**Background**

Clinics, schools and office lobbies want cleaner air and a first check for fever at the door, without posting a member of staff there. We need a self-driving ultraviolet disinfection and temperature-screening robot. It works among visitors by day and disinfects empty rooms in the evening. We expect to build 200 a year.

**Goals**

- Among people, treat at least 40 m³ of air an hour, filtered and given 1.5 mJ/cm² of UV-C in one pass.
- In an empty room, give a surface 1 m away 10 mJ/cm² within 20 minutes, and go dark when anyone enters.
- Screen adults 1.2 m in front, with faces 1.3 to 1.75 m above the floor.
- Offer a touch screen 850 to 1,100 mm above the floor.
- Drive at 1 m/s and stop within 0.5 m on a level floor.
- Climb a 1:12 ramp and stay parked on it without power.
- Keep its grip where the floor is uneven by 8 mm.
- Halt before stairs, and when its front or rear touches anything.
- Run 6 hours on a charge at an average of 80 W.

**Constraints**

- Pass a 600 mm gap.
- Stand at most 1,350 mm high, including two desk flags on 4.5 × 254 mm staffs.
- Weigh at most 60 kg, so that two people can lift it.
- UV-C 300 mm from any opening: at most 0.1 µW/cm² while people are present.
- Emergency stop to IEC 60947-5-5, within reach of a bystander.
- Mate with the existing dock: contacts 97 and 119 mm above the floor, 29.2 V, 5 A, infrared beacon.
- Withstand wiping and spraying with disinfectant.
- The filter must come out through one door.
- Works cost at most 5,000 euros each; tooling at most 40,000 euros in all.

**Design reasoning**

**Two kinds of light in one tower**

The brief asks for UV-C beside people and for UV-C across a room. One open lamp can't do both, so I separate them. A closed chamber treats air all day. Strips on the tower's corners shine outward only when the robot is parked in an empty room.

I plan for 45 m³/h, which is 12.5 L/s. The lit space between the light traps is about 195 × 185 × 250 mm, or 9 L, so the air stays 0.7 s. Four boards with 14 emitters each light it. Bare metal would absorb much of the light, so the walls are lined with porous PTFE. I estimate a dose of at least 1.8 mJ/cm², still to be measured.

Air enters low in the tower and rises through a pleated F7 filter to a centrifugal fan. An axial fan would be cheaper, but filter, two traps and a bent outlet need pressure. The air leaves through a window in the roof, passes over an upright baffle at the window's rear edge, and runs through a duct to the rear slots. No straight line runs over the baffle from the lit chamber to those slots; only the 2 mm reliefs at its ends leave a sliver open. The chamber, 200 × 190 mm outside, with its four uprights and cable ways, sets the tower's foot at 320 mm square.

For the room I put two strips on each corner, eight in all, so that every direction is covered. Each has a silica window sealed with silicone against spray, and a steel ladder over the glass. A presence sensor on each corner cuts that corner's strips through its own relay.

**Staying upright and gripping**

My mass estimate is 46 kg. I size the running gear for 50 kg (490 N), with the centre of gravity about 300 mm high.

Two driven wheels on the centre line let the robot turn on the spot. Four castors steady it. If the driven wheels were rigid too, a dip would leave one hanging, so each sits on a sprung arm. At ±5.5° the 110 mm arm moves its wheel at least 9.4 mm either way. The preload nut sets about 119 N at each tyre, to be checked on a scale. The spring is soft, of 1.8 mm wire, and pressed from 115 to 58 mm, so an 8 mm dip takes only about 22 N off the tyre. One of 2.2 mm wire, pressed from 82 mm, would lose roughly 50 N. The price is that the free spring overtops its guide bolt: with the wheel hanging, its cup must be pressed down about 27 mm, with some 22 N, before the nut catches.

Traction also pushes on the arm. With the pivot 37.8 mm above the floor and 100.5 mm ahead of the axle, the wheel's load changes by 37.8/100.5 = 0.38 of the traction. A pivot at axle height would give 82.5/110 = 0.75. Stopping at 2 m/s² takes 100 N, so the tyres keep 238 − 38 = 200 N and need a friction of 0.5.

On the 1:12 ramp the weight pulls with 41 N. Accelerating there at 1 m/s² adds 50 N, and rolling about 10 N. That is 101 N × 0.0825 m / 2 = 4.2 N m a wheel. A steady climb needs 2.1 N m. Direct-drive hub motors give 4 N m rated and 8 N m peak. A gearmotor in line with the wheel would have to fit in the 90 mm between battery strap and tyre, which the arm also needs. The hub motor sits inside the wheel and leaves that gap to the arm. At 140 rpm the 165 mm tyre runs at 1.21 m/s.

A hub motor without power holds nothing, so a spring-applied brake of 3 N m sits inside each stator. The pair holds 2 × 3 / 0.0825 = 73 N.

The axle is C45, 16 mm, bored 8 mm for the motor lead. If the whole robot leans on one wheel, 490 N acts 32 mm outside the arm, and the section with its clamping flat sees about 50 MPa. The wheel turns on it in a 6003 and a 6002 bearing. Arms and pivot seats are milled from 6061, since they hold bores in line; hub shells and covers are turned from it.

The castors stand as far out as their 43 mm swing allows inside the belly pan. The base plate is 6 mm steel, which takes M5 threads directly and keeps weight low.

**Seeing out of a 16 mm slit**

A lidar on the head would miss a child's legs or a low trolley. A notch in the front would narrow its view. I stop the skirt at 230 mm and start the shoulder at 246 mm, and the lidar looks out at 238 mm. The tower stands on four posts behind a baffle, which leaves about 240° open.

The lidar can't see a stair. Three floor scanners look out through the same slit, 27° down. The middle one meets the floor about 0.57 m ahead of the front castors' contact points, the outer two about 0.5 m ahead. Stopping from 1.2 m/s takes 0.36 m plus 0.07 m of delay. Four sensors under the plate watch the floor for turning and reversing.

Two safety edges round the foot are the last resort. They stand only 6 mm proud of the skirt, so the robot creeps at 0.1 m/s within 0.3 m of anything. That is still too fast: 0.06 s of delay and a halt at 2 m/s² take 6 + 2.5 = 8.5 mm. The creep must drop to 0.05 m/s, which takes 3.6 mm and leaves 2.4 mm for the edge to switch, to be tested.

**Covers that 200 a year can pay for**

The tooling budget rules out moulds for the large covers. The skirt halves are rolled 1.2 mm steel and the tower a rolled and welded 1.5 mm shell. The pan, shoulder and flared deck are ABS, vacuum formed over simple plugs, with 3° of draft on the round ones. I spend moulds on two pieces: the head, whose curved shape needs bosses inside, and the reflector, of which we need 1,600 a year. Camera bezel, depth frame, stop pod, contact block and screw wells are printed in PA12. Frame plates, ducts and brackets are laser-cut, and bent where needed. The uprights are sawn 20 × 20 profile.

**Power and leads**

A 25.6 V, 25 Ah LiFePO4 pack holds 640 Wh, which is 8 h at 80 W. One of 20 Ah would be 50 mm shorter and 1.2 kg lighter, but it gives 6.4 h when new, and a loss of 6% would use up the margin. The pack lies low between the wheels and reaches further forward than back, since motor driver and power board stand behind it. Two nickelled brass bars at the rear meet the dock, and a socket takes a hand charger.

The stop button stands on a pod behind the tower and is struck downward, so a blow on it doesn't tip the robot: that would take about 500 N, even with the rear castors swivelled inward. Either contact makes the driver brake first; then relays cut drives and UV. Stators, magnet rings, brakes, motor driver, computers, lidar, cameras, fan and battery are bought.

Motor leads leave through the hollow axles and loop beside the arms. Two trunks rise behind the chamber, power mostly right and data mostly left. The hood's leads part behind the rear door.

**Building and opening it**

Wheels, castors, battery tray and boards go on the base plate, followed by posts, shelf and lidar. The upper plate with its uprights comes next, then shoulder and deck. The air unit is riveted on the bench and lowered onto the uprights; tied at fan deck and roof, it braces them. The complete hood drops over it, and foam seals take up the scatter. The head slides into keyholes and is locked by two screws from the rear.

The filter comes out through the rear door. The battery slides out at the front, but only after the front skirt and a keeper are off. I accept that, since the dock does the daily charging. The lidar comes out downward, once the battery is out.

**Check against the brief**

- Gap: met, 512 mm over the bumpers. Height: met, 1,206 mm over the flag tips.
- Mass: met on the 46 kg estimate, and at 50 kg; to be weighed.
- Speed: met, 1.21 m/s. Stop: 0.43 m worked out; to be tested.
- Ramp: met for climbing, with 2.1 N m a wheel against 4 N m rated, and for holding with 73 N against 41 N.
- Uneven floor: the wheels follow at least 9.4 mm either way, and an 8 mm dip takes roughly 22 N off that tyre's 119 N. That is enough for steady driving; a hard halt there is to be tested. It puts 50 N of braking on 119 − 22 − 19 = 78 N, which needs a friction of 0.64. With the stiffer spring it would need 1.0, and slide. If the tyre slips even so, the preload must rise.
- Stairs: to be tested. Touch: missed in part. The creep speed must come down, as worked out above, and the edges feel only what stands 19.5 to 39 mm above the floor; a table top that meets the tower isn't felt. Skirt, tower and head need contact edges front and rear too, laid out round slit, strips, cameras, vents, door and charging contacts. They must stand further out than the thermal camera's bezel (39 mm from the wall) and the stop pod (66 mm), or a table or counter meets those first.
- Running time: 8 h if a new pack gives its whole capacity; to be tested. An aged pack, with 640 Wh less a fifth, still gives 6.4 h.
- Air: 45 m³/h and 1.8 mJ/cm² are estimates; to be tested.
- Stray UV-C: estimated at 0.04 µW/cm² at the outlet; to be tested at every opening.
- Room dose: about 17 minutes estimated; to be tested, with the switch-off.
- Screening: the view is met. The camera stands 769 mm high, tilted up 25° from the wall with a 40° field, and sees from about 0.9 to 2.0 m at 1.2 m. The temperature reading is to be tested.
- Screen: met, centre 961 mm high.
- Dock: met for the contacts, 97 and 119 mm high; charging and finding the beacon are to be tested. Flags: met, two 4.5 × 254 mm staffs in 4.7 mm sockets. Filter door: met, a 160 mm wide opening for a 150 mm filter. Stop button: in reach, 955 mm high and at most 0.44 m in from the bumpers, and ordered to IEC 60947-5-5.
- Wiping and spraying: not shown. The speakers' paper cones sit behind an open grille and must give way to waterproof ones. Alcohol can craze the acrylic fascia and windows, so their material must be settled for the disinfectants in use; then all is to be tested.
- Works cost and tooling: neither is costed yet, and both must be, against 5,000 and 40,000 euros, before release. Rolled and formed covers, only two moulded pieces and bought motor parts serve them.

The weak spot is the narrow base. A hard halt asks 50 × 2 × 0.3 = 30 N m, and the rear castors lift at about 33 N m, since the 6 kg pack, with its middle 25 mm ahead of the axles, takes 1.5 N m off. Down the ramp the same halt could lift them, so the robot descends slowly and brakes gently. Its map holds it to 0.6 m/s and a halt to 1 m/s² from before the edge, since the tilt sensor, which guards against an unmarked ramp, acts only on the slope. Such a halt takes 0.6 s, as on the level, and asks (50 + 41) × 0.3 = 27 N m. A sideways push of about 32 N at the screen, or 28 N with the castors swivelled inward, lifts two castors and rocks the robot onto a wheel arm. A push from the front, with the rear castors swivelled inward to 119 mm, lifts two at ((490 − 238 − 12) × 0.119 + 1.5) / 0.96 = 31 N, since the braked tyres take 0.38 × 31 = 12 N more off the castors, and there no wheel arm catches the robot. The base must grow all round, castors too, with ballast low down and preload to match, inside the 600 mm gap and 60 kg; how much withstands a child leaning on the screen is to be worked out and tested, at the cost of reserve in gap, mass and drive. A robot with a dead battery must be pushed against its brakes, with about 83 N, and no higher than 33 / 83 = 0.40 m, or its rear castors lift. From the front the limit is lower: the tyres take 0.38 × 73 = 28 N more off the castors, and the front ones lift above ((490 − 238 − 28) × 0.119 + 1.5) / 83 = 0.34 m. While held, a spring-return switch with its own small battery must open the brakes and cut off the brake resistor, through which the turning motors would brake too, leaving 10 N of rolling. Its circuit, its battery and its place are to be worked out.

I haven't put the contact edges, the larger base with its ballast, the brake switch, the slower creep or the waterproof speakers into the model that follows, and all five hold up its release.

design.py (build123d, millimetres) builds the pieces and their assembly, and ends with product, the parts list, where each made piece names the folder of its shop programs. Its other words: bodies: what moves as one, the first standing still; joins: how the copies of a body hold; joints: a tree, each at 0 in the pose drawn; stops: copies that meet at the end of a range; rolls: how it runs on the floor; springs: their two ends; cables: drawn only; order: each copy with the way it comes from, and how far; show: about six seconds of the product at work; along: threaded on before the wire is fixed; yearly: how many are made in a year; spec: the ratings, loads, sizes and flows of such a product; drives: what moves each axis. Part 1 of 5:

FILE: design.py
"""Self-driving UV disinfection and temperature-screening robot. The front is -y."""

import math
from functools import cache

from build123d import *


# Sheet metal
SHEET = 1.5  # steel covers and brackets, aluminium ducts
BEND_R = 2  # inside radius on the brake
CLEAR = {2: 2.6, 3: 3.4, 4: 4.5, 5: 5.5, 6: 6.6, 8: 9}  # clearance holes, ISO 273
CLINCH_HOLE = {3: 4.2, 4: 5.4}
RIVET_D, RIVET_HOLE = 3.2, 3.3
GROMMET_HOLE = 26  # its bushing passes USB, RJ45 and VH plugs

# Base covers
BASE_R = 250
SKIRT_Z, SKIRT_H, SKIRT_T, SKIRT_GAP = 40, 190, 1.2, 0.5
NOTCH_W, NOTCH_H = 50, 8  # beside each drive wheel
GRILLE_FROM, GRILLE_Z, GRILLE_PITCH, GRILLE_HOLE = 10, 126, 6, 1.8  # first hole: from the centre line, above the floor
GRILLE_COLUMNS, GRILLE_ROWS = 43, 9
INSERT_W, INSERT_H, INSERT_T, INSERT_Z = 22, 146, 3, 136
INSERT_SINK = 6.8  # for ISO 10642 M3
SEAM_SCREWS = [(y, z) for y in (-5.5, 5.5) for z in (-46, 46)]  # about the insert's middle
PAN_R, PAN_H, PAN_CORNER, PAN_WALL = 244, 34, 8, 2.5
BUMPER_R, BUMPER_Z, BUMPER_SPAN = 256, (19.5, 39), 166  # each half stands proud of the skirt, and ends at the notches
SHOULDER_Z, SHOULDER_H, SHOULDER_CORNER, SHOULDER_WALL = 246, 24, 14, 2.5
SHOULDER_OPENING = 180  # radius
SHOULDER_HOLE, PAN_SCREW_HOLE = 5, 6
FORM_DRAFT, FORM_SHEET = 3, 3
DECK_R, DECK_H, DECK_WALL = 236, 48, 2.5
DECK_Z = SHOULDER_Z + SHOULDER_H
DECK_OPENING, DECK_OPENING_R = 280, 30
WELL_R, WELL_ANGLES = 205, (34, -34, 108, -108, 180)  # from the front
WELL_D, WELL_HOLE, WELL_BORE, WELL_FLOOR = 18, 18.2, 15, 14

# Tower
HOOD_GAP = 2.5  # the hood hangs on the frame, clear of the deck; a foam seal fills the seam and takes up 1.3 of scatter
HOOD_SEAL_W, HOOD_SEAL_T = 12, 4
HOOD_PLAY = 3  # between the hood and the frame inside it
TOWER_Z = DECK_Z + DECK_H + HOOD_GAP
TOWER_HALF, TOWER_CORNER, TAPER = 160, 45, 0.85
TOWER_SEAM = 0.2  # welded, at the rear
VENT_Z, VENT_ROWS, VENT_PITCH, VENT_H = 331, 5, 10, 2.5
VENT_SPAN, VENT_SLOTS, VENT_WEB = 206, 5, 6
STRIP_W, STRIP_L, STRIP_CORNER, STRIP_Z = 20, 150, 7, (476, 757)
CELLS, CELL_PITCH, CELL_W, CELL_RIB = 14, 9.5, 16, 1.5
PRESENCE_D, PRESENCE_Z = 23, 620
OPENING_PLAY = 0.5  # round strips and sensors, for the scatter of rolling and welding
QUARTZ, QUARTZ_T, BEAD_DEEP = (19, 149, 6.5), 1, 3  # a window in each strip, sealed to the shell
STRIP_GUARD_T = 1
EYE_Z, EYE_D, EYE_FLATS, EYE_TILT = 759, 74, 68, 25  # the thermal camera looks up: at 1 m it sees from 0.9 to 1.8 above the floor
BEZEL_FOOT, BEZEL_TOP, BEZEL_H, BEZEL_RING = 102, 86, 21, 80
EYE_L, EYE_OPENING, EYE_SCREW_SPAN = 58, (84, 77), (85, 22)
EYE_TONGUE, EYE_TAP_X, EYE_TAP_DEEP = (30, 44), 8, 36  # it hangs by its upper flat
RANGE_W, RANGE_H, RANGE_Z = 38, 10, 828
DEPTH_W, DEPTH_H, DEPTH_CORNER, DEPTH_Z = 172, 34, 7, 567
DEPTH_RIM, DEPTH_PROUD, PANE_T = 7, 5, 2
DEPTH_LEDGE, DEPTH_SPIGOT = 5, 4
DOOR_W, DOOR_H, DOOR_Z, DOOR_LAP = 194, 372, 564, 17
DOOR_SCREWS = [(x, y) for y in (160, 30, -170) for x in (-89, 89)]  # uneven, so that it fits one way up
DOOR_KEYHOLE, DOOR_DROP = 6.6, 6  # it hangs on the top pair
OUTLET_Z, OUTLET_ROWS, OUTLET_PITCH, OUTLET_SLOT = 801, 6, 8, (32, 5.5)
OUTLET_SEAL, OUTLET_SEAL_W, OUTLET_SEAL_T, OUTLET_SEAL_DROP = (148, 47), 13, 5, 7  # its window; the lower leg is wider, for the roof's lip
BUTTON_X, BUTTON_Z, BUTTON_HOLE = 70, 895, 22.3  # 22 mm panel hole, IEC 60947-5-1
POD_Z, POD_W, POD_DEEP, POD_WALL, POD_SCREWS = 886, 60, 66, 3, (48, 48)  # carries the stop button
STOP_OUT, STOP_LEAD_DROP = 30, 39
HOOD_SCREW_X, HOOD_SCREW_Z, HOOD_SLOT = 50, 366, (7, 5)

# Head
HEAD_Z, HEAD_TILT, HEAD_GAP = 911, 15, 0.4  # the tower's top edge, on its axis
FACE_RISE, FACE_Y, FACE_TILT = 51, -3, 4  # the screen face, from the head's foot
FACE_W, FACE_L, FACE_CORNER, FACE_BULGE = 240, 254, 30, 4
HEAD_ROWS = [(0, 303, 313, 46, 0.3), (8, 298, 308, 45, 0.4), (27, 274, 285, 40, 2), (FACE_RISE, FACE_W, FACE_L, FACE_CORNER, FACE_BULGE)]  # height, width, length, corner, bulge
HEAD_WALL, HEAD_RIB, HEAD_GATE_Y = 3, 1.8, 156.2
FASCIA_T, TRIM_W = 3, 3
SCREEN_W, SCREEN_L, SCREEN_Y = 155, 88, 4  # 7 inch
DISPLAY_W, DISPLAY_L, DISPLAY_T = 165, 104, 6
DISPLAY_SCREWS = (184, 80)
HEAD_BOSS, HEAD_BOSS_H, HEAD_INSERT, HEAD_INSERT_DEEP = 11, 46, 5.6, 10  # for M4 heat-set inserts
STUD_X, STUD_Y, STUD_D, STUD_NECK, STUD_HEAD, HEAD_SLIDE = 138, 60, 5, 2, 9, 8  # the head slides back into keyholes
KEYHOLE_PLAY = 1  # a side
ANGLE_L, ANGLE_SCREW_X, ANGLE_SCREW_Y, LOCK_X, LOCK_Z = 130, 30, 139, 55, 934  # and is locked through the rear wall
MIC_HOLES, MIC_PITCH, MIC_D, MIC_RISE = 7, 8, 2, 31
MIC_Y, MIC_SLOPE, MIC_SEAT, MIC_SIZE = -139.6, 32, 3.4, (64, 12)
STAFF_D, STAFF_L, STAFF_FOOT, STAFF_LEAN = 4.5, 254, (131, 119, 945), 3
STAFF_SOCKET, STAFF_GRIP = 4.7, 15

# Chassis
PLATE_Z, PLATE_T, PLATE_R = 70, 6, 248.5
FLOOR_Z = PLATE_Z + PLATE_T
FRONT_CASTOR, REAR_CASTOR, CASTOR_HOLES = (114, -156), (137, 137), 48  # 60 x 60 castor plates, as far out as they can swivel inside the pan
CASTOR_D, CASTOR_TRAIL, CASTOR_PLATE_T = 50, 18, 2.5
CASTOR_SWING = CASTOR_D / 2 + CASTOR_TRAIL
PAN_CASTOR_HOLE, PAN_WHEEL_HOLE = 2 * CASTOR_SWING + 6, (56, 146, 8)
PAN_POST_X, PAN_POST_Y, PAN_DROP = 199, 100, 50
CLIFF_R, CLIFF_ANGLES, CLIFF_SCREWS, CLIFF_BODY, CLIFF_HOLE = 220, (0, 54, -54, 180), 23, (14, 12, 12), 24  # floor sensors, for turning, reversing and creeping
SCANNER_R, SCANNER_ANGLES, SCANNER_DIP = 221, (0, 24, -24), 27  # they look out of the lidar's slit, at the floor 0.7 m from the centre and outboard of both tyres
SCANNER_LEG, SCANNER_SEAT, SCANNER_W, SCANNER_FOOT = 58, 10.5, 34, (9, 51)
FLOOR_LEAD, FLOOR_CLIP_Y, SIDE_CLIP, SCANNER_CLIP = (75, 216), 90, (86, -116), (132, -130)
POST_X, POST_Y, POST_AF, POST_THREAD, POST_STUD = 100, 62, 13, 16, 14
POST_NECK = (4.4, 2)  # thread relief
SHELF_Z, SHELF_T = 207, 3
SHELF_TOP = SHELF_Z + SHELF_T
UPPER_T, UPPER_R = 3, 232
UPPER_TOP = DECK_Z - SHOULDER_WALL
SKIRT_POST_W, SKIRT_POST_T, SKIRT_POST_THREAD = 20, 16, 10
SKIRT_POST_X = 240.6
TRUNK_X, TRUNK_Y = 105, 114  # where the two cable trunks rise
BATTERY_W, BATTERY_L, BATTERY_H, BATTERY_Y = 150, 240, 110, -25  # it reaches further forward, clear of the power board
BATTERY_FRONT = BATTERY_Y - BATTERY_L / 2
BATTERY_SOCKET, GAUGE_SOCKET, XT60_PITCH = (-50, 82), (-63, 69), 7.2  # on its front face
STRAP_W, STRAP_SCREW_X, STRAP_SCREW_Y, STRAP_PLAY = 60, 91, 18, 1
TRAY_EAR, TRAY_LIP, TAB_W = 100, 25, 22
KEEPER_H, KEEPER_FLANGE, KEEPER_SCREW_Z, PAD_T = 32, 12, 17, 5
FOAM_SQUEEZED = 0.7  # foam keeps 70% of its thickness
COMPUTER_SIZE, COMPUTER_HOLES = (116, 96, 42), (128, 70)
COMPUTER_COLUMNS, COMPUTER_ROWS = (-33, -11, 11, 33), (14, 28)  # sockets on both sides
ANTENNA_X, ANTENNA_D, ANTENNA_H = 158, 12, 36  # under the plastic deck
DRIVER_Y, DRIVER_SIZE, DRIVER_HOLES = 156, (110, 84, 31), (124, 24)
DRIVER_SOCKETS = {"motor": (-30, 7), "halt": (-12, 20), "supply": (28, 13)}  # on the left side, CAN takes the supply's place
SOCKET_SUNK, CASE_FLANGE = 3, 2.5
RESISTOR_SPOT, RESISTOR_SIZE, RESISTOR_HOLES, RESISTOR_FOOT, RESISTOR_TAG = (146, 154), (65, 47.5, 24), (35, 37), 3.5, 42
POWER_Y, POWER_BOARD, POWER_HOLES, POWER_RISE = 150, (180, 100), (170, 90), 50
BOARD_T, POWER_BOARD_T = 1.6, 2
BLOCK_Y, BLOCK_W, BLOCK_H, BLOCK_WALL = 243, 104, 84, 8  # charging contacts
BLOCK_FOOT, BLOCK_SCREW_X, BLOCK_SCREW_Y = 38, 18, -26
BAR_L, BAR_W, BAR_T, BAR_Z, BAR_SCREWS, BAR_SUNK = 90, 15, 8, (21, 43), 64, 2
LUG_X, LUG_T, LUG_L, LUG_WINDOW = -9, 0.8, 12, (28, 11)
SOCKET_Z, SOCKET_HOLE, SOCKET_PANEL = 68, 16.2, 2  # GX16
BARREL_X, BARREL_L = 33, 26  # sonar and dock receiver, M16 x 1
LIDAR_Y, LIDAR_D, LIDAR_BASE_H, LIDAR_H, LIDAR_PCD = -165, 76, 19, 41, 56
LIDAR_PLATE, LIDAR_PLATE_HOLES, LIDAR_LEAD_HOLE = 96, (80, 80), 20
CLIP_X, CLIP_Y, CLIP_RISE = 78, DRIVER_Y + DRIVER_SOCKETS["motor"][0], 7  # hold the motor leads
BAFFLE_Y, BAFFLE_X, BAFFLE_WING, BAFFLE_ANGLE, BAFFLE_H = -98, 70, 182, 24, 46
BAFFLE_FOOT, BAFFLE_SCREWS = (90, 150), (102, 138)  # along each wing
SPEAKER_ANGLE, SPEAKER_R, SPEAKER_DROP = 36, 232, 57
SPEAKER_CUT, SPEAKER_HOLES, SPEAKER_SCREWS = 61, 53, (25, -20)

# Suspension
WHEEL_D, TRACK = 165, 380
AXLE_Z = WHEEL_D / 2
ARM_X, ARM_W, ARM_L, ARM_TRAVEL = 144, 28, 110, 5.5
ARM_RISE = 24  # up from a low pivot to the axle, so that traction hardly changes the wheel's load
PIVOT_D, PIVOT_EYE, BUSH_D = 10, 10.5, 12
SEAT_L, SEAT_W, SEAT_FOOT, SEAT_WEB, SEAT_SCREW_X = 90, 20, 4, 6, 38
SEAT_GAP, SEAT_CHEEK, PIVOT_L = 30.3, 14, 40
ARM_TOP, SPRING_Y, TAIL_Z, TAIL_T, TAIL_HOLE = 19.5, 186, 2, 10, 12.5  # from the pivot, along the arm and square to it
SPRING_D, SPRING_WIRE, SPRING_COILS, SPRING_FITTED, SPRING_FREE = 24, 1.8, 12, 58, 115
SPRING_POCKET, SPRING_SEAT, POCKET_SHIFT, SPRING_SHIFT = 25, 2, 0.9, 0.6  # shifted, so that the pocket swings equally far to both sides of the guide bolt
CUP_FLANGE, CUP_SPIGOT, BUFFER_H = 4, 39.3, 7
ANCHOR_W, ANCHOR_L, ANCHOR_Y, ANCHOR_FACE, ANCHOR_SCREW, ANCHOR_THREAD = 32, 40, 86, -24.1, (10, 4), 11.5
GUIDE_L, GUIDE_DEEP = 125, 14.4
CLAMP_T, CLAMP_L, CLAMP_SCREWS = 8, 44, (14, 30)

# Hub motor, along its axle from the cover's outer face
HUB_W, RIM_D, RIM_FLANGE, HUB_BORE, HUB_FLOOR = 46, 128, 134, 112, 40
HUB_X = TRACK / 2 - HUB_W / 2
FLANGE_T, HUB_BOSS, HUB_CAP = 4, 42, 62
BELL_D, BELL_BORE, BELL_FLOOR, BELL_TOP = 76, 66, 48, 53  # the shell's room for the brake
BRAKE_D, BRAKE_Z, BRAKE_L, BRAKE_FLANGE, BRAKE_BORE = 62, 20, 24, 3.5, 26  # inside the stator
BRAKE_PCD, BRAKE_ROTOR_PCD, BRAKE_THREAD, BRAKE_LEAD = 36, 54, 7, (-22, 0)
HUB_PCD, HUB_SCREWS, HUB_THREAD = 120, 6, 10
SPIGOT_Z, DISH_D, DISH_Z, COVER_BOSS_Z, COVER_LIP = 11, 102, 6, -7, 29
ORING_Z, ORING_GROOVE = 7.3, (2.6, 1.6)  # for an O-ring 108 x 2
INNER_BEARING, OUTER_BEARING = (17, 35, 10), (15, 32, 9)  # 6003 and 6002
BEARING_FIT, STATOR_FIT, TYRE_FIT = 0.02, 0.06, 3  # interference on the diameter
JOURNAL_PLAY = 0.01  # g6: the inner rings stand still, and slide on
END_FLOAT = 0.2  # between the outer bearing and its shoulder on the axle
INNER_BEARING_Z = DISH_Z - INNER_BEARING[2]
STATOR_D, STATOR_L, STATOR_Z, STATOR_TEETH, STATOR_BORE = 100, 20, 15, 27, 18
MAGNETS, MAGNET_Z, AIR_GAP = 30, (14, 36), 0.6
AXLE_D, AXLE_FLAT, AXLE_END, AXLE_SHOULDER, AXLE_COLLAR, AXLE_BORE = 16, 6.5, -40, -9, 22, 8
STATOR_SEAT_Z, STATOR_SEAT_L, CABLE_EXIT_Z, CABLE_EXIT_D, AXLE_BORE_Z = 17, 13, 11.6, 7, 15.5

# Air unit
UPRIGHT, UPRIGHT_X, UPRIGHT_Y = 20, 127, 70
UPRIGHT_THREAD, UPRIGHT_PLAY = 16, 1.5
DOWEL_D, DOWEL_L, DOWEL_OUT = 6, 10, 9  # stands in a slot of each upright, and keeps it square
DOWEL_SEAT = DOWEL_D - 0.02  # reamed, for a press fit
FAN_DECK_Z, FAN_DECK_HALF, FAN_DECK_FLAT = 437, 153.5, 94
TIE_H, TIE_SCREW_Z, TIE_SLOT = 19, 11, (6, 5)  # a tab of the fan deck is screwed to each upright, so that the chamber braces the frame
SLOT_LIP, SLOT_NUT, SLOT_NUT_RIB, SLOT_NUT_BEVEL = 1.8, (10, 10, 3.2), (5.8, 1.3), 2  # 20 x 20 profile, slot 6
CHAMBER_Z = FAN_DECK_Z + SHEET
ROOF_Z, ROOF_T, ROOF_LIP = 790, 2, 26
ROOF_WINDOW, ROOF_WINDOW_Y, ROOF_BAFFLE_Y, ROOF_BAFFLE_H = 136, (-38, 45), 40, 26
HOOD_BRACKET_T, HOOD_BRACKET_L, HOOD_BRACKET_X, HOOD_BRACKET_SCREW, HOOD_PILOT = 2, 187, 114, (121, 86), 16
HOOD_FLOAT, HOOD_WASHER = 2, (12, 1)  # the hood may sit so far to any side on the roof
CHAMBER_X, CHAMBER_Y, CHAMBER_FLANGE, CHAMBER_LAP = 100, 95, 116, 20
CHAMBER_TAB, TRAY_FLANGE = 100, 114.5
LINER_T, LINER_H, LINER_Z, END_LINER_W, SIDE_LINER = 1, 260, 633, 186, (-73, 90)  # the side liner stops short of the other half's lap
LINER_HOLE, SIDE_RIVETS, END_RIVETS, RIVET_ROWS, TRAP_RIVETS = 3.8, (-62, 72), (-78, 78), (-120, 0, 120), (136, 126)  # the holes let the liners swell
FLANGE_HOLES, LAP_RIVETS = (109, 38), (84, (30, 176, 322))
FAN_SIZE, FAN_T, FAN_PITCH, IMPELLER_D = 120, 38, 105, 100
GUARD_D, GUARD_SLOT, GUARD_PITCH, GUARD_SLOTS = 96, 7.5, 9.5, 10
TRAP_W, TRAP_L, TRAP_GAP = 160, 150, 30
FILTER_W, FILTER_L, FILTER_H, FILTER_Y, FILTER_RIM = 150, 228, 30, 32, 8
PLEATS, PLEAT_H, FILTER_TAB = 36, 24, (50, 12, 2)
GASKET_W, GASKET_T = 15, 8
SINK_W, SINK_L, SINK_H, SINK_BASE, SINK_FINS = 88, 160, 16, 3, (0, 7, 14, 36, 43)
LAMP_Y, LAMP_Z = 25, 630
FAN_LEAD, FAN_LEAD_HOLE = (30, 475), 14
DUCT_W, DUCT_H, DUCT_Y, DUCT_RIVETS, DUCT_SEAM = 160, 58, (-72, 147.8), (90, 44), 0.5
TOWER_BOARD, TOWER_HOLES, PANEL_Z, PANEL_STANDOFF, SCREEN_STANDOFF = (130, 80), (120, 70), 571, 6, 10
RAIL_DEPTH, RAIL_T, RAIL_WING, RAIL_Z, RAIL_LEG, RAIL_SCREW_HOLE = 15, 2, 12, (390, 842), 12, 3
REFLECTOR_PLAY, REFLECTOR_H, STRIP_SCREWS = 0.3, 11, 141
LED_BOARD, LED_PLUG, PLUG_HOLE, LED_PAD_T = (19, 148), (5, CELL_PITCH / 2), 11, 0.5
PRESENCE_SCREWS = 34
REED_X, REED_Z, MAGNET_SHIFT = -40, 446, 9  # the magnet's pole faces one blade of the reed
HOOD_PLUG_X, COUPLER_X, HOOD_PLUG_Z = 88, -66, 690  # the hood's leads part here, behind the door
HOOD_PLUG, COUPLER = (14, 40, 14), (20, 40, 18)
DEPTH_CAMERA, DEPTH_SCREWS, DEPTH_TILT = (165, 30, 40), 50, 20  # it sees the floor from half a metre ahead of the skirt
TONGUE_W, TONGUE_L, TONGUE_Y, CAMERA_ALONG = 70, 30, -2, 17
SCREEN_COMPUTER, SCREEN_HOLES = (100, 72), (92, 64)
BRACKET_L, BRACKET_LEG = 160, 22

# Where the plugs stand on the two main boards
POWER_PLUGS = {"battery": (-74, -30), "drives": (74, -30), "brake": (52, -43), "halt": (84, -6), "bars": (-72, 42), "socket": (-52, 42)}
POWER_PLUGS |= {"receiver": (-BARREL_X, 43), "button": (-20, 43), "stop": (-6, 43), "computer": (14, 43), "sonar": (BARREL_X, 43), "tower": (52, 42), "floor": (72, 43)}
POWER_PLUGS |= {"gauge": (-85, 12), "scanners": (86, 29)}
TOWER_PLUGS = {"supply": (-40, -31), "fan": (-16, -31), "door": (2, -31), "screen": (20, -31), "link": (40, -31), "right lamps": (-54, 8), "left lamps": (54, 8)}
CORNER_PLUGS = {0: (-42, 31), 90: (-14, 31), 180: (14, 31), 270: (42, 31)}

LOW = (Align.CENTER, Align.CENTER, Align.MIN)
HIGH = (Align.CENTER, Align.CENTER, Align.MAX)
SIDES = (1, -1)
TURNS = (0, 90, 180, 270)
FLIP = Rot(180, 0, 0)


def sin(degrees):
    return math.sin(math.radians(degrees))


def cos(degrees):
    return math.cos(math.radians(degrees))


def tan(degrees):
    return math.tan(math.radians(degrees))


def four(x, y, z=0):
    return [(i * x, j * y, z) for i in SIDES for j in SIDES]


def pattern(size, z=0):
    return four(size[0] / 2, size[1] / 2, z)


def ring_of(diameter, count, start=0):
    return [(diameter / 2 * cos(start + 360 * k / count), diameter / 2 * sin(start + 360 * k / count), 0) for k in range(count)]


def half_width(z):
    """The tower's half width at a height above the floor."""
    return TOWER_HALF - (z - TOWER_Z) * tan(TAPER)


def on_wall(turn, z, x=0):
    """A place on the tower's outer face, in the tower's own frame: z points out, y up the wall."""
    return Rot(0, 0, turn) * Pos(x, -half_width(z), z - TOWER_Z) * Rot(90 - TAPER, 0, 0)


def on_corner(turn, z):
    """The same on the crest of a corner."""
    crest = (half_width(z) - TOWER_CORNER) * math.sqrt(2) + TOWER_CORNER
    return Rot(0, 0, 45 + turn) * Pos(0, -crest, z - TOWER_Z) * Rot(90 - TAPER * math.sqrt(2), 0, 0)


def well_at(angle):
    return (WELL_R * sin(angle), -WELL_R * cos(angle), 0)


PIVOT_Y, PIVOT_Z = -ARM_L * cos(ARM_RISE), AXLE_Z - ARM_L * sin(ARM_RISE)
ARM = Pos(0, PIVOT_Y, PIVOT_Z) * Rot(ARM_RISE, 0, 0)
CASTORS = [(side * x, y, 0) for side in SIDES for x, y in (REAR_CASTOR, FRONT_CASTOR)]
CLIFFS = [Rot(0, 0, angle) * Pos(0, -CLIFF_R) for angle in CLIFF_ANGLES]
SCANNERS = [Rot(0, 0, angle) * Pos(0, -SCANNER_R) for angle in SCANNER_ANGLES]
TOWER = Pos(0, 0, TOWER_Z)
RIM = Pos(0, 0, HEAD_Z) * Rot(HEAD_TILT, 0, 0)
HEAD = RIM * Pos(0, -0.6, HEAD_GAP)
FACE = Pos(0, FACE_Y, FACE_RISE) * Rot(FACE_TILT, 0, 0)  # in the head's frame
STAFFS = [Pos(side * STAFF_FOOT[0], *STAFF_FOOT[1:]) * Rot(0, side * STAFF_LEAN, 0) for side in SIDES]


def folded(plane, points, t=SHEET, r=BEND_R):
    """The section of a bent sheet whose middle runs through the points."""
    p = [Vector(*q) for q in points]
    normals = [Vector(0, 0, 1).cross(b - a).normalized() for a, b in zip(p, p[1:])]
    mitres = [normals[0], *((a + b) / (1 + a.dot(b)) for a, b in zip(normals, normals[1:])), normals[-1]]
    left, right = ([q + m * way * t / 2 for q, m in zip(p, mitres)] for way in SIDES)
    with BuildSketch() as section:
        with BuildLine():
            Polyline(*right, *left[::-1], close=True)
        make_face()
        for k in range(1, len(p) - 1):
            inner, outer = (left, right) if normals[k - 1].cross(normals[k]).Z > 0 else (right, left)
            fillet(section.vertices().sort_by_distance(outer[k])[0], r + t)
            fillet(section.vertices().sort_by_distance(inner[k])[0], r)
    return plane * section.face()


def lathe(points):
    """The half section of a round piece, from (radius, height) corners."""
    with BuildSketch(Plane.XZ) as section:
        with BuildLine():
            Polyline(*points, close=True)
        make_face()
    return section.sketch


def pillow(width, length, corner, bulge, inset=0):
    """A rounded rectangle with bowed sides."""
    x, y = width / 2 - inset, length / 2 - inset
    corners = [(-x, -y), (x, -y), (x, y), (-x, y), (-x, -y)]
    with BuildSketch() as outline:
        with BuildLine():
            for a, b in zip(corners, corners[1:]):
                SagittaArc(a, b, -bulge)
        make_face()
        fillet(outline.vertices(), corner - inset)
    return outline.face()


# ---------------------------------------------------------------- Base covers


def dish(radius, height, corner, inset=0):
    """The half section of a vacuum-formed dish, open side down, with its draft."""
    foot = radius - inset / cos(FORM_DRAFT)
    top = (foot - (height - inset) * tan(FORM_DRAFT), height - inset)
    with BuildSketch(Plane.XZ) as section:
        with BuildLine():
            Polyline((0, 0), (foot, 0), top, (0, top[1]), close=True)
        make_face()
        fillet(section.vertices().sort_by_distance(top)[0], corner - inset)
    return section.sketch


def make_belly_pan():
    """Built bottom up, as it is formed."""
    with BuildPart() as pan:
        revolve(dish(PAN_R, PAN_H, PAN_CORNER), Axis.Z)
        revolve(dish(PAN_R, PAN_H, PAN_CORNER, PAN_WALL), Axis.Z, mode=Mode.SUBTRACT)
        with BuildSketch(Plane.XY.offset(PAN_H)):
            with Locations(*[(x, -y) for x, y, _ in CASTORS]):
                Circle(PAN_CASTOR_HOLE / 2)
            with GridLocations(TRACK, 0, 2, 1):
                RectangleRounded(*PAN_WHEEL_HOLE)
            with Locations(*four(PAN_POST_X, PAN_POST_Y)):
                Circle(PAN_SCREW_HOLE / 2)
            with Locations(*[(cliff.position.X, -cliff.position.Y) for cliff in CLIFFS]):
                Circle(CLIFF_HOLE / 2)
        extrude(amount=-PAN_H, mode=Mode.SUBTRACT)
    return pan.part


def make_bumper():
    """A rubber safety edge, laid round half of the pan: a touch anywhere closes the contact strip in it."""
    low, high = BUMPER_Z
    seat = lambda z: PAN_R - (PLATE_Z - PAN_DROP - PAN_WALL + PAN_H - z) * tan(FORM_DRAFT)
    with BuildPart() as bumper:
        with BuildSketch(Plane.XZ.rotated((0, 0, -90 - BUMPER_SPAN / 2))) as section:
            Polygon((seat(low), 0), (BUMPER_R, 0), (BUMPER_R, high - low), (seat(high), high - low), align=None)
            fillet(section.vertices().group_by(Axis.X)[-1], 4)
        revolve(axis=Axis.Z, revolution_arc=BUMPER_SPAN)
    return bumper.part


def skirt_half(front):
    """Half of the skirt, on the -y side."""
    with BuildPart() as skirt:
        Cylinder(BASE_R, SKIRT_H, align=LOW)
        Cylinder(BASE_R - SKIRT_T, SKIRT_H, align=LOW, mode=Mode.SUBTRACT)
        split(bisect_by=Plane.XZ.offset(SKIRT_GAP / 2))
        with BuildSketch(Plane.YZ):
            Trapezoid(NOTCH_W + 2 * NOTCH_H, NOTCH_H, 45, align=(Align.CENTER, Align.MIN))
        extrude(amount=BASE_R, both=True, mode=Mode.SUBTRACT)
        with BuildSketch(Plane.YZ):
            with Locations(*[(y, INSERT_Z - SKIRT_Z + z) for y, z in SEAM_SCREWS]):
                Circle(3.6 / 2)
        extrude(amount=BASE_R, both=True, mode=Mode.SUBTRACT)
        if front:  # two perforated patches in front of the speakers
            spots = [(side * (GRILLE_FROM + GRILLE_PITCH * i), GRILLE_Z - SKIRT_Z + GRILLE_PITCH * j) for side in SIDES for i in range(GRILLE_COLUMNS) for j in range(GRILLE_ROWS)]
            with Locations(*[Rot(0, 0, math.degrees(run / BASE_R)) * Pos(0, -BASE_R, z) * Rot(90, 0, 0) for run, z in spots]):
                Cylinder(GRILLE_HOLE / 2, 4 * SKIRT_T, mode=Mode.SUBTRACT)
        else:  # window for the charging contacts
            spread = math.degrees(math.asin((BLOCK_W / 2 - 3) / (BASE_R - SKIRT_T)))
            low, high = FLOOR_Z - SKIRT_Z + 6, FLOOR_Z - SKIRT_Z + BLOCK_H - 2
            window = lathe([(BASE_R - 5, low), (BASE_R + 5, low), (BASE_R + 5, high), (BASE_R - 5, high)])
            revolve(window.rotate(Axis.Z, -90 - spread), Axis.Z, 2 * spread, mode=Mode.SUBTRACT)
    return skirt.part


def make_front_skirt():
    return skirt_half(front=True)


def make_rear_skirt():
    return skirt_half(front=False)


def make_side_insert():
    with BuildPart() as insert:
        with BuildSketch():
            RectangleRounded(INSERT_W, INSERT_H, 8)
        extrude(amount=INSERT_T)
        with Locations(*[(y, z, INSERT_T) for y, z in SEAM_SCREWS]):
            CounterSinkHole(CLEAR[3] / 2, INSERT_SINK / 2, counter_sink_angle=90)
    return insert.part


def make_shoulder():
    with BuildPart() as shoulder:
        revolve(dish(BASE_R, SHOULDER_H, SHOULDER_CORNER), Axis.Z)
        revolve(dish(BASE_R, SHOULDER_H, SHOULDER_CORNER, SHOULDER_WALL), Axis.Z, mode=Mode.SUBTRACT)
        with BuildSketch(Plane.XY.offset(SHOULDER_H)):
            Circle(SHOULDER_OPENING)
            with Locations(*map(well_at, WELL_ANGLES)):
                Circle(SHOULDER_HOLE / 2)
        extrude(amount=-SHOULDER_WALL, mode=Mode.SUBTRACT)
    return shoulder.part


def deck_section(z, inset):
    """The flare's outline at a height: eight arcs that run from the circle below to the tower's rounded square."""
    rise, half, flat = z / DECK_H, TOWER_HALF + 1, TOWER_HALF - TOWER_CORNER
    crest = flat + (TOWER_CORNER + 1) * cos(45)
    quarter = []
    for top, normal in (((half, -flat), -8), ((half, 0), 0), ((half, flat), 8), ((crest, crest), 45)):
        top = Vector(*top)
        foot = top.normalized() * DECK_R
        way = top.normalized().rotate(Axis.Z, (normal - math.degrees(math.atan2(top.Y, top.X))) * 0.6 * rise)
        run = (foot - top).dot(way)
        quarter.append(foot + (top - foot) * rise - way * inset * math.hypot(run, DECK_H) / DECK_H + Vector(0, 0, z))
    p = [q.rotate(Axis.Z, turn) for turn in TURNS for q in quarter]
    side = lambda a, b, c: Edge.make_line(a, c) if ((a + c) / 2 - b).length < 1e-6 else Edge.make_three_point_arc(a, b, c)
    return Face(Wire([side(p[k], p[k + 1], p[(k + 2) % 16]) for k in range(0, 16, 2)]))


@cache
def deck_body(inset=0, run_out=0):
    with BuildPart() as body:
        loft([deck_section(-run_out, inset), deck_section(DECK_H - inset, inset)], ruled=True)
    return body.part


def make_deck():
    with BuildPart() as deck:
        add(deck_body())
        add(deck_body(DECK_WALL), mode=Mode.SUBTRACT)
        with BuildSketch():
            RectangleRounded(DECK_OPENING, DECK_OPENING, DECK_OPENING_R)
            with Locations(*map(well_at, WELL_ANGLES)):
                Circle(WELL_HOLE / 2)
        extrude(amount=DECK_H, mode=Mode.SUBTRACT)
    return deck.part


def screw_well(angle):
    """A cup that is bonded into the deck, flush with its slope."""
    with BuildPart() as well:
        Cylinder(WELL_D / 2, DECK_H, align=LOW)
        with Locations((0, 0, WELL_FLOOR)):
            Cylinder(WELL_BORE / 2, DECK_H, align=LOW, mode=Mode.SUBTRACT)
        Cylinder(CLEAR[4] / 2, DECK_H, align=LOW, mode=Mode.SUBTRACT)
        with Locations(-Vector(well_at(angle))):
            add(deck_body(), mode=Mode.INTERSECT)
    return well.part


def make_front_right_well():
    return screw_well(WELL_ANGLES[0])


def make_front_left_well():
    return screw_well(WELL_ANGLES[1])


def make_right_well():
    return screw_well(WELL_ANGLES[2])


def make_left_well():
    return screw_well(WELL_ANGLES[3])


def make_rear_well():
    return screw_well(WELL_ANGLES[4])


# ---------------------------------------------------------------- Hood: tower shell and what it carries


def tower_body(inset=0):
    with BuildPart() as body:
        with BuildSketch():
            Rectangle(2 * (TOWER_HALF - inset), 2 * (TOWER_HALF - inset))
        extrude(amount=HEAD_Z - TOWER_Z + 60, taper=TAPER)
        fillet([e for e in body.edges() if e.length > 2 * TOWER_HALF + 1], TOWER_CORNER - inset)
    return body.part


def vent_slots():
    """Middle, height and length of each intake slot; every other row is staggered."""
    pitch = (VENT_SPAN + VENT_WEB) / VENT_SLOTS
    for row in range(VENT_ROWS):
        cuts = [pitch * k for k in range(VENT_SLOTS + 1)] if row % 2 == 0 else [0, *(pitch * (k + 0.5) for k in range(VENT_SLOTS)), pitch * VENT_SLOTS]
        for a, b in zip(cuts, cuts[1:]):
            yield (a + b - pitch * VENT_SLOTS) / 2, VENT_PITCH * row, b - a - VENT_WEB


EYE_FACE = Pos(0, BEZEL_H * tan(EYE_TILT), BEZEL_H) * Rot(-EYE_TILT, 0, 0)  # the camera's face, over the wall
EYE_SCREWS = pattern(EYE_SCREW_SPAN)
EYE_TAPS = [Pos(side * EYE_TAP_X, EYE_FLATS / 2, -EYE_TAP_DEEP) * Rot(-90, 0, 0) for side in SIDES]  # M3
DEPTH_OPENING = (DEPTH_W + 2, DEPTH_H + 2, DEPTH_CORNER + 1)
STOP = Pos(0, POD_W / 2, STOP_OUT) * Rot(-90, 0, 0)  # on top of its pod
STOP_LEAD = (0, POD_W / 2 - STOP_LEAD_DROP)


def make_tower_shell():
    with BuildPart() as shell:
        add(tower_body())
        add(tower_body(SHEET), mode=Mode.SUBTRACT)
        split(bisect_by=Plane(TOWER.inverse() * RIM), keep=Keep.BOTTOM)
        with BuildSketch(*[Plane(on_wall(turn, VENT_Z)) for turn in (0, 90, 270)]):
            for x, y, length in vent_slots():
                with Locations((x, y)):
                    SlotOverall(length, VENT_H)
        with BuildSketch(*[Plane(on_corner(turn, z)) for turn in TURNS for z in STRIP_Z]):
            RectangleRounded(STRIP_W + 2 * OPENING_PLAY, STRIP_L + 2 * OPENING_PLAY, STRIP_CORNER + OPENING_PLAY)
        with BuildSketch(*[Plane(on_corner(turn, PRESENCE_Z)) for turn in TURNS]):
            Circle(PRESENCE_D / 2 + OPENING_PLAY)
        with BuildSketch(Plane(on_wall(0, EYE_Z))):
            SlotOverall(*EYE_OPENING, rotation=90)
            with Locations(*EYE_SCREWS):
                Circle(CLEAR[3] / 2)
        with BuildSketch(Plane(on_wall(0, RANGE_Z))):
            RectangleRounded(RANGE_W + 0.4, RANGE_H + 0.4, 3.2)
        with BuildSketch(Plane(on_wall(0, DEPTH_Z))):
            RectangleRounded(*DEPTH_OPENING)
        with BuildSketch(Plane(on_wall(180, DOOR_Z))):  # service opening
            RectangleRounded(DOOR_W - 2 * DOOR_LAP, DOOR_H - 2 * DOOR_LAP, 3)
            with Locations(*DOOR_SCREWS):
                Circle(CLINCH_HOLE[3] / 2)
        with BuildSketch(Plane(on_wall(180, OUTLET_Z))):  # air outlet
            with Locations((0, OUTLET_PITCH * (OUTLET_ROWS - 1) / 2)), GridLocations(OUTLET_SLOT[0] + VENT_WEB, OUTLET_PITCH, 4, OUTLET_ROWS):
                SlotOverall(*OUTLET_SLOT)
        with BuildSketch(Plane(on_wall(180, BUTTON_Z, BUTTON_X))):
            Circle(BUTTON_HOLE / 2)
        with BuildSketch(Plane(on_wall(180, POD_Z))):
            with Locations(*pattern(POD_SCREWS)):
                Circle(CLEAR[3] / 2)
            with Locations(STOP_LEAD):
                Circle(GROMMET_HOLE / 2)
        with BuildSketch(*[Plane(on_wall(180, LOCK_Z, side * LOCK_X)) for side in SIDES]):
            Circle(CLEAR[5] / 2)
        with BuildSketch(*[Plane(on_wall(180, HOOD_SCREW_Z, side * HOOD_SCREW_X)) for side in SIDES]):  # slots, since the roof sets the hood's height
            SlotOverall(*HOOD_SLOT, rotation=90)
        extrude(amount=5, both=True, mode=Mode.SUBTRACT)
        with Locations((0, TOWER_HALF, 0)):
            Box(TOWER_SEAM, 40, 2 * HEAD_Z, mode=Mode.SUBTRACT)
    return shell.part


def make_door():
    with BuildPart() as door:
        with BuildSketch():
            RectangleRounded(DOOR_W, DOOR_H, 12)
            with Locations(*DOOR_SCREWS):
                Circle(CLEAR[3] / 2, mode=Mode.SUBTRACT)
            with Locations(*[(x, y - DOOR_DROP) for x, y in DOOR_SCREWS[:2]]):
                Circle(DOOR_KEYHOLE / 2, mode=Mode.SUBTRACT)
                Rectangle(CLEAR[3], DOOR_DROP, align=(Align.CENTER, Align.MIN), mode=Mode.SUBTRACT)
        extrude(amount=SHEET)
    return door.part


def make_stop_pod():
    """Stands out from the rear wall, so that the stop button is struck downward and doesn't tip the robot."""
    inside = POD_W - 2 * POD_WALL
    with BuildPart() as pod:
        Box(POD_W, POD_W, POD_DEEP, align=LOW)
        fillet(pod.edges().filter_by(Axis.Y).group_by(Axis.Z)[-1], 5)
        Box(inside, inside, POD_DEEP - POD_WALL, align=LOW, mode=Mode.SUBTRACT)
        with Locations(*pattern(POD_SCREWS)):
            Box(8, 8, POD_DEEP - POD_WALL, align=LOW)
            Cylinder(2.3 / 2, 10, align=LOW, mode=Mode.SUBTRACT)
        with Locations(STOP):
            Cylinder(BUTTON_HOLE / 2, POD_WALL, align=HIGH, mode=Mode.SUBTRACT)
    return pod.part


def eye_section(play=0):
    with BuildSketch() as section:
        Circle(EYE_D / 2 + play)
        Rectangle(BEZEL_TOP, EYE_FLATS + 2 * play, mode=Mode.INTERSECT)
    return section.sketch


def make_camera_bezel():
    """A wedge that stands furthest from the wall below, round the tilted camera."""
    with BuildPart() as bezel:
        with BuildSketch():
            Circle(BEZEL_FOOT / 2)
        with BuildSketch(Plane(EYE_FACE)):
            Circle(BEZEL_TOP / 2)
        loft()
        fillet(bezel.faces().filter_by(GeomType.PLANE).sort_by(Axis.Z)[-1].edges(), 1.5)
        extrude(EYE_FACE * eye_section(0.4), -EYE_L, mode=Mode.SUBTRACT)
        with BuildSketch(Plane(EYE_FACE)):  # ring groove
            Circle(BEZEL_RING / 2 + 0.6)
            Circle(BEZEL_RING / 2 - 0.6, mode=Mode.SUBTRACT)
        extrude(amount=-1, mode=Mode.SUBTRACT)
        with Locations(*EYE_SCREWS):
            Cylinder(2.3 / 2, 8.5, align=LOW, mode=Mode.SUBTRACT)
    return bezel.part


def make_camera_bracket():
    """Lies behind the wall, astride the thermal camera, which hangs under its tongue."""
    middle, tip = -1.5 * SHEET, (EYE_FACE * Pos(0, (EYE_FLATS + SHEET) / 2, -EYE_TONGUE[1])).position
    heel = tip.Y + (middle - tip.Z) * tan(EYE_TILT)
    root, foot = heel + 5, -EYE_SCREW_SPAN[1] / 2 - 8
    with BuildPart() as bracket:
        with BuildSketch(Plane.XY.offset(-SHEET)), Locations((0, foot)):
            RectangleRounded(EYE_SCREW_SPAN[0] + 14, root + 12 - foot, 4, align=(Align.CENTER, Align.MIN))
            Rectangle(EYE_OPENING[1], root - foot, align=(Align.CENTER, Align.MIN), mode=Mode.SUBTRACT)
        extrude(amount=-SHEET)
        extrude(folded(Plane.YZ, [(root, middle), (heel, middle), (tip.Y, tip.Z)]), EYE_TONGUE[0] / 2, both=True)
        with Locations(*EYE_SCREWS):
            Cylinder(CLEAR[3] / 2, 2 * SHEET, align=HIGH, mode=Mode.SUBTRACT)
        with Locations(EYE_FACE), Locations(*EYE_TAPS):
            Cylinder(CLEAR[3] / 2, SHEET, align=LOW, mode=Mode.SUBTRACT)
    return bracket.part


def make_hood_seal():
    """White foam on the deck, under the hood's edge."""
    half, corner = TOWER_HALF - 0.2, TOWER_CORNER - 0.2
    with BuildPart() as seal:
        with BuildSketch():
            RectangleRounded(2 * half, 2 * half, corner)
            RectangleRounded(2 * (half - HOOD_SEAL_W), 2 * (half - HOOD_SEAL_W), corner - HOOD_SEAL_W, mode=Mode.SUBTRACT)
        extrude(amount=HOOD_SEAL_T)
    return seal.part


def make_outlet_seal():
    """Foam round the outlet slots, inside the hood; the duct's end and the roof's lip press into it."""
    width, height = OUTLET_SEAL
    with BuildPart() as seal:
        with BuildSketch():
            with Locations((0, -OUTLET_SEAL_DROP / 2)):
                RectangleRounded(width + 2 * OUTLET_SEAL_W, height + 2 * OUTLET_SEAL_W + OUTLET_SEAL_DROP, 4)
            RectangleRounded(width, height, 2, mode=Mode.SUBTRACT)
        extrude(amount=OUTLET_SEAL_T)
    return seal.part


def make_depth_frame():
    with BuildPart() as frame:
        with BuildSketch():
            RectangleRounded(DEPTH_W + 2 * DEPTH_RIM, DEPTH_H + 2 * DEPTH_RIM, DEPTH_CORNER + DEPTH_RIM)
        extrude(amount=DEPTH_PROUD, taper=38)
        with BuildSketch():  # spigot in the shell
            RectangleRounded(DEPTH_OPENING[0] - 0.6, DEPTH_OPENING[1] - 0.6, DEPTH_OPENING[2])
        extrude(amount=-DEPTH_SPIGOT)
        with BuildSketch(Plane.XY.offset(DEPTH_PROUD)):
            RectangleRounded(DEPTH_W + 0.6, DEPTH_H + 0.6, DEPTH_CORNER + 0.3)
        extrude(amount=-PANE_T, mode=Mode.SUBTRACT)
        with BuildSketch():
            RectangleRounded(DEPTH_W - 2 * DEPTH_LEDGE, DEPTH_H - 2 * DEPTH_LEDGE, DEPTH_CORNER - DEPTH_LEDGE)
        extrude(amount=DEPTH_PROUD, both=True, mode=Mode.SUBTRACT)
    return frame.part


def make_depth_window():  # black, but clear to infrared
    with BuildPart() as window:
        with BuildSketch():
            RectangleRounded(DEPTH_W, DEPTH_H, DEPTH_CORNER)
        extrude(amount=PANE_T)
    return window.part


def make_range_window():  # black, but clear to infrared
    with BuildPart() as window:
        with BuildSketch():
            RectangleRounded(RANGE_W, RANGE_H, 3)
        extrude(amount=PANE_T)
    return window.part


CELL_Y = [CELL_PITCH * (k - (CELLS - 1) / 2) for k in range(CELLS)]


def make_reflector():
    """A metallised ladder with one cell for each emitter; it stands on its LED board."""
    with BuildPart() as reflector:
        with BuildSketch():
            RectangleRounded(STRIP_W - 2 * REFLECTOR_PLAY, STRIP_L - 2 * REFLECTOR_PLAY, STRIP_CORNER - REFLECTOR_PLAY)
        extrude(amount=REFLECTOR_H, taper=1)
        with BuildSketch(Plane.XY.offset(REFLECTOR_H)):
            with Locations(*[(0, y) for y in CELL_Y]):
                RectangleRounded(CELL_W, CELL_PITCH - CELL_RIB, 1)
        extrude(amount=-REFLECTOR_H, taper=1.5, mode=Mode.SUBTRACT)
        with GridLocations(0, STRIP_SCREWS, 1, 2):  # pilot holes for the rear screws
            Cone(1.8 / 2, 1.6 / 2, REFLECTOR_H - 2, align=LOW, mode=Mode.SUBTRACT)
        with GridLocations(9, STRIP_SCREWS - 0.6, 2, 2):  # cored out
            Cone(3.8 / 2, 3.4 / 2, REFLECTOR_H - 2, align=LOW, mode=Mode.SUBTRACT)
    return reflector.part


def make_strip_guard():
    """A flat ladder on the window, rib over rib with the reflector: it guards the glass, and a cloth wipes over it."""
    with BuildPart() as guard:
        with BuildSketch():
            RectangleRounded(*QUARTZ)
            with Locations(*[(0, y) for y in CELL_Y]):
                RectangleRounded(CELL_W, CELL_PITCH - CELL_RIB, 1, mode=Mode.SUBTRACT)
        extrude(amount=STRIP_GUARD_T)
    return guard.part


def make_strip_bead():
    """Sealant between a strip's window and the shell, so that the corner can be sprayed and wiped."""
    with BuildPart() as bead:
        with BuildSketch():
            RectangleRounded(STRIP_W + 2 * OPENING_PLAY, STRIP_L + 2 * OPENING_PLAY, STRIP_CORNER + OPENING_PLAY)
        extrude(amount=-BEAD_DEEP)
        chamfer(bead.edges().group_by(Axis.Z)[-1], 0.6)
        with BuildSketch():
            RectangleRounded(*QUARTZ)
        extrude(amount=-BEAD_DEEP, mode=Mode.SUBTRACT)
    return bead.part


def led_pad_corners():
    """Each corner with its radius: a slot at each screw, and a notch for the plug."""
    x, y, slot, floor = LED_BOARD[0] / 2, LED_BOARD[1] / 2, 1.5, STRIP_SCREWS / 2 - 1.5
    end = [(x, y, 4), (slot, y, 0.5), (slot, floor, 1), (-slot, floor, 1), (-slot, y, 0.5), (-x, y, 4)]
    inner, low, high = LED_PLUG[0] - PLUG_HOLE / 2, LED_PLUG[1] - PLUG_HOLE / 2, LED_PLUG[1] + PLUG_HOLE / 2
    return [*end, *[(-u, -v, radius) for u, v, radius in end], (x, low, 1), (inner, low, 4), (inner, high, 4), (x, high, 1)]


def make_led_pad():
    """Tacky on both sides; insulates an LED board from the metal behind it, and passes its heat."""
    with BuildPart() as pad:
        with BuildSketch() as outline:
            Polygon(*[corner[:2] for corner in led_pad_corners()], align=None)
            for x, y, radius in led_pad_corners():
                fillet(outline.vertices().sort_by_distance((x, y))[0], radius)
        extrude(amount=LED_PAD_T)
    return pad.part


# ---------------------------------------------------------------- Head


def head_body(inset=0):
    sections = []
    for z, *outline in HEAD_ROWS:
        share = z / FACE_RISE
        place = Pos(0, FACE_Y * share, z - inset * share) * Rot(FACE_TILT * share, 0, 0)
        sections.append(place * pillow(*outline, inset * (1.05 - share / 2)))
    with BuildPart() as body:
        loft(sections)
        split(bisect_by=Plane((0, HEAD_GATE_Y, 0), z_dir=(0, -cos(1), -sin(1))))  # a land for the gate at the rear foot
    return body.part

MIC = Pos(0, MIC_Y, MIC_RISE) * Rot(-90 - MIC_SLOPE, 0, 0) * Pos(0, 0, MIC_SEAT)  # the microphones' seat, facing into the head
SCREEN = FACE * Pos(0, SCREEN_Y)
STAFF_SOCKETS = [HEAD.inverse() * staff for staff in STAFFS]
HEAD_STUDS = four(STUD_X, STUD_Y)
ANGLE_SCREWS = [(side * ANGLE_SCREW_X, ANGLE_SCREW_Y, 0) for side in SIDES]
HEAD_INSERTS = HEAD_STUDS + ANGLE_SCREWS


def head_moulding():
    """The head as it leaves the mould, which opens along z."""
    sockets = [(socket * Pos(0, 0, STAFF_GRIP)).position + Vector(0, 0.8) for socket in STAFF_SOCKETS]
    with BuildPart() as pins:  # core pins: pilots for the inserts' seats and for the flag sockets
        with Locations(*HEAD_INSERTS):
            Cone(HEAD_INSERT / 2 - 0.2, HEAD_INSERT / 2 - 0.7, HEAD_BOSS_H, align=LOW)
        with Locations(*sockets):
            Cylinder(2.2 / 2, 20, align=LOW)
        add(head_body(HEAD_WALL - 0.6), mode=Mode.INTERSECT)
    with BuildPart() as seats:  # bosses, ribs and pads inside
        with Locations(*HEAD_INSERTS):
            Cone(HEAD_BOSS / 2, HEAD_BOSS / 2 + 0.5, HEAD_BOSS_H, align=LOW)
        with BuildSketch():
            with Locations(*[(math.copysign(STUD_X + 9, x), y) for x, y, _ in HEAD_STUDS]):
                Rectangle(12, HEAD_RIB)
            with Locations(*[(x, y + 11) for x, y, _ in ANGLE_SCREWS]):
                Rectangle(HEAD_RIB, 16)
        extrude(amount=34, taper=-0.6)
        with Locations(*sockets):
            Cone(3.8, 4.2, 20, align=LOW)
        with Locations(SCREEN), Locations(*pattern(DISPLAY_SCREWS)):
            Cone(4, 5, DISPLAY_T, align=HIGH)
        with BuildSketch(Plane(MIC)):
            Rectangle(MIC_SIZE[0] + 2, MIC_SIZE[1] + 2)
        extrude(amount=4, dir=(0, 0, 1))
    with BuildPart() as room:
        add(head_body(HEAD_WALL))
        add(seats.part, mode=Mode.SUBTRACT)
    with BuildPart() as head:
        add(head_body())
        add(room.part, mode=Mode.SUBTRACT)
        with BuildSketch(Plane(SCREEN)):
            RectangleRounded(DISPLAY_W + 1, DISPLAY_L + 1, 1)
        extrude(amount=-HEAD_WALL - 1, taper=-2 * FACE_TILT, mode=Mode.SUBTRACT)
        add(pins.part, mode=Mode.SUBTRACT)
    return head.part


def make_head():
    with BuildPart() as head:
        add(head_moulding())
        with Locations(SCREEN), Locations(*pattern(DISPLAY_SCREWS)):  # for M3 heat-set inserts
            Cylinder(4 / 2, 2 * DISPLAY_T, mode=Mode.SUBTRACT)
        with Locations(*HEAD_INSERTS):  # drilled straight for the M4 inserts
            Cylinder(HEAD_INSERT / 2, HEAD_INSERT_DEEP, align=LOW, mode=Mode.SUBTRACT)
        with Locations(*STAFF_SOCKETS):
            Cylinder(STAFF_SOCKET / 2, 70, align=LOW, mode=Mode.SUBTRACT)
        with Locations(MIC), GridLocations(MIC_PITCH, 0, MIC_HOLES, 1):
            Cylinder(MIC_D / 2, 3 * MIC_SEAT, mode=Mode.SUBTRACT)
    return head.part


def make_trim_ring():
    with BuildPart() as ring:
        extrude(pillow(FACE_W, FACE_L, FACE_CORNER, FACE_BULGE), FASCIA_T, dir=(0, 0, 1))
        extrude(pillow(FACE_W, FACE_L, FACE_CORNER, FACE_BULGE, TRIM_W), FASCIA_T, dir=(0, 0, 1), mode=Mode.SUBTRACT)
    return ring.part


def make_fascia():
    with BuildPart() as fascia:
        extrude(pillow(FACE_W, FACE_L, FACE_CORNER, FACE_BULGE, TRIM_W + 0.3), FASCIA_T, dir=(0, 0, 1))
        with BuildSketch(), Locations((0, SCREEN_Y)):
            RectangleRounded(SCREEN_W + 0.6, SCREEN_L + 0.6, 0.5)
        extrude(amount=FASCIA_T, mode=Mode.SUBTRACT)
    return fascia.part


def make_flag_staff():
    with BuildPart() as staff:
        Cylinder(STAFF_D / 2, STAFF_L, align=LOW)
    return staff.part


def make_flag_finial():
    with BuildPart() as finial:
        with Locations((0, 0, 3)):
            Sphere(4.2)
        Cylinder(5, 5, align=HIGH, mode=Mode.SUBTRACT)
    return finial.part


def hanging_flag(folds, outline):
    """Cloth hanging from the staff: its folds seen from above, trimmed to its outline."""
    with BuildPart() as flag:
        with BuildSketch():
            with BuildLine():
                Spline(*folds)
                Spline(*[(x, y + 0.5) for x, y in folds])
                for x, y in (folds[0], folds[-1]):
                    Line((x, y), (x, y + 0.5))
            make_face()
        extrude(amount=STAFF_L, dir=(0, 0, 1))
        with BuildSketch(Plane.XZ):
            Polygon(*outline, align=None)
        extrude(amount=STAFF_L, both=True, mode=Mode.INTERSECT)
        with Locations((0, 0, STAFF_L - 6)):  # sleeve on the staff
            Cylinder(STAFF_D / 2 + 0.6, 30, align=HIGH)
            Cylinder(STAFF_D / 2, 30, align=HIGH, mode=Mode.SUBTRACT)
    return flag.part


def make_right_flag():
    return hanging_flag([(-80, -22), (-40, -16), (-12, -4.5), (0, -3), (12, -4), (50, -18), (85, -10), (120, -16)], [(-54, 64), (-20, 56), (80, 14), (98, 52), (103, 87), (65, 159), (8, 247), (-3, 247), (-3, 186), (-26, 122)])


def make_left_flag():
    return hanging_flag([(-85, -2), (-48, 10), (-14, 4.2), (0, 2.5), (8, 4), (20, 10)], [(-74, 23), (-63, 27), (-45, 87), (-9, 110), (9, 114), (5, 185), (2, 247), (-7, 247), (-21, 218), (-39, 151), (-54, 82)])


def make_corner_rail():  # spot-welded across a corner; carries two strips and leads their heat to the shell
    middle = -RAIL_DEPTH - RAIL_T / 2
    bend = (TOWER_CORNER - SHEET - RAIL_T / 2) * math.sqrt(2) - TOWER_CORNER - middle
    tip = (bend + RAIL_WING * cos(45), middle - RAIL_WING * sin(45))
    with BuildPart() as rail:
        section = folded(Plane.XZ.offset(PRESENCE_Z - RAIL_Z[0]), [(-tip[0], tip[1]), (-bend, middle), (bend, middle), tip], RAIL_T)
        extrude(section, RAIL_Z[1] - RAIL_Z[0], dir=(0, 1, 0))
        with Locations((0, TOWER_Z - PRESENCE_Z + 0.3, middle)):  # rail and shell stand on the welding table: this leg sets the height, the wings the middle
            Box(RAIL_LEG, RAIL_Z[0] - TOWER_Z, RAIL_T, align=(Align.CENTER, Align.MIN, Align.CENTER))
        with BuildSketch():
            Circle(PRESENCE_D / 2 + OPENING_PLAY)
            with GridLocations(0, PRESENCE_SCREWS, 1, 2):
                Circle(CLINCH_HOLE[3] / 2)
            with Locations(*[(0, z - PRESENCE_Z) for z in STRIP_Z]):
                with GridLocations(0, STRIP_SCREWS, 1, 2):
                    Circle(RAIL_SCREW_HOLE / 2)
                with Locations(LED_PLUG):
                    Circle(PLUG_HOLE / 2)
        extrude(amount=-RAIL_DEPTH - RAIL_T, mode=Mode.SUBTRACT)
    return rail.part


def make_head_bracket():  # spot-welded inside the shell's rim; its keyholes open both ways, so it serves on either side
    wall, lean = half_width(HEAD_Z) - SHEET * 1.5 - STUD_X, tan(TAPER * cos(HEAD_TILT))
    with BuildPart() as bracket:
        section = folded(Plane.XZ.offset(BRACKET_L / 2), [(-9, -SHEET / 2), (wall + lean * SHEET / 2, -SHEET / 2), (wall + lean * BRACKET_LEG, -BRACKET_LEG)])
        extrude(section, BRACKET_L, dir=(0, 1, 0))
        with BuildSketch(), GridLocations(0, 2 * STUD_Y, 1, 2):
            Rectangle(STUD_D + 2 * KEYHOLE_PLAY, 2 * HEAD_SLIDE)
            with GridLocations(0, 2 * HEAD_SLIDE, 1, 2):
                Circle(STUD_HEAD / 2 + KEYHOLE_PLAY)
        extrude(amount=-SHEET, mode=Mode.SUBTRACT)
    return bracket.part


def inside_wall(z, t=SHEET):
    """Where the middle of a flange lies that bears on the inside of the hood's wall."""
    return half_width(z) - SHEET - t / 2


ANGLE = HEAD * Pos(0, ANGLE_SCREW_Y)
LOCK_AT = [TOWER * on_wall(180, LOCK_Z, side * LOCK_X) for side in SIDES]


def make_head_angle():  # screwed under the head; it stops the head at the rear wall, and takes the two screws that lock it
    tip, nut = ((ANGLE.inverse() * Pos(0, inside_wall(z), z)).position for z in (LOCK_Z - 9, LOCK_Z))
    heel = tip + (nut - tip) * (-SHEET / 2 - tip.Z) / (nut.Z - tip.Z)
    with BuildPart() as angle:
        extrude(folded(Plane.YZ, [(-8, -SHEET / 2), (heel.Y, heel.Z), (tip.Y, tip.Z)]), ANGLE_L / 2, both=True)
        with GridLocations(2 * ANGLE_SCREW_X, 0, 2, 1):
            Cylinder(CLEAR[4] / 2, SHEET, align=HIGH, mode=Mode.SUBTRACT)
        with Locations(*[ANGLE.inverse() * lock for lock in LOCK_AT]):
            Cylinder(CLINCH_HOLE[4] / 2, 5, align=HIGH, mode=Mode.SUBTRACT)
    return angle.part


def make_hood_bracket():  # spot-welded to a side wall; it lies on the roof, free to shift until it is screwed down
    t, (x, y) = HOOD_BRACKET_T, HOOD_BRACKET_SCREW
    leg = [(inside_wall(ROOF_Z + ROOF_T + z, t) - UPRIGHT_X, z) for z in (t / 2, BRACKET_LEG)]
    with BuildPart() as bracket:
        extrude(folded(Plane.XZ, [(HOOD_BRACKET_X - UPRIGHT_X, t / 2), *leg], t), HOOD_BRACKET_L / 2, both=True)
        with GridLocations(0, 2 * UPRIGHT_Y, 1, 2):
            Cylinder(HOOD_PILOT / 2, t, align=LOW, mode=Mode.SUBTRACT)
        with Locations((x - UPRIGHT_X, 0)), GridLocations(0, 2 * y, 1, 2):
            Cylinder(4 / 2 + HOOD_FLOAT, t, align=LOW, mode=Mode.SUBTRACT)
    return bracket.part
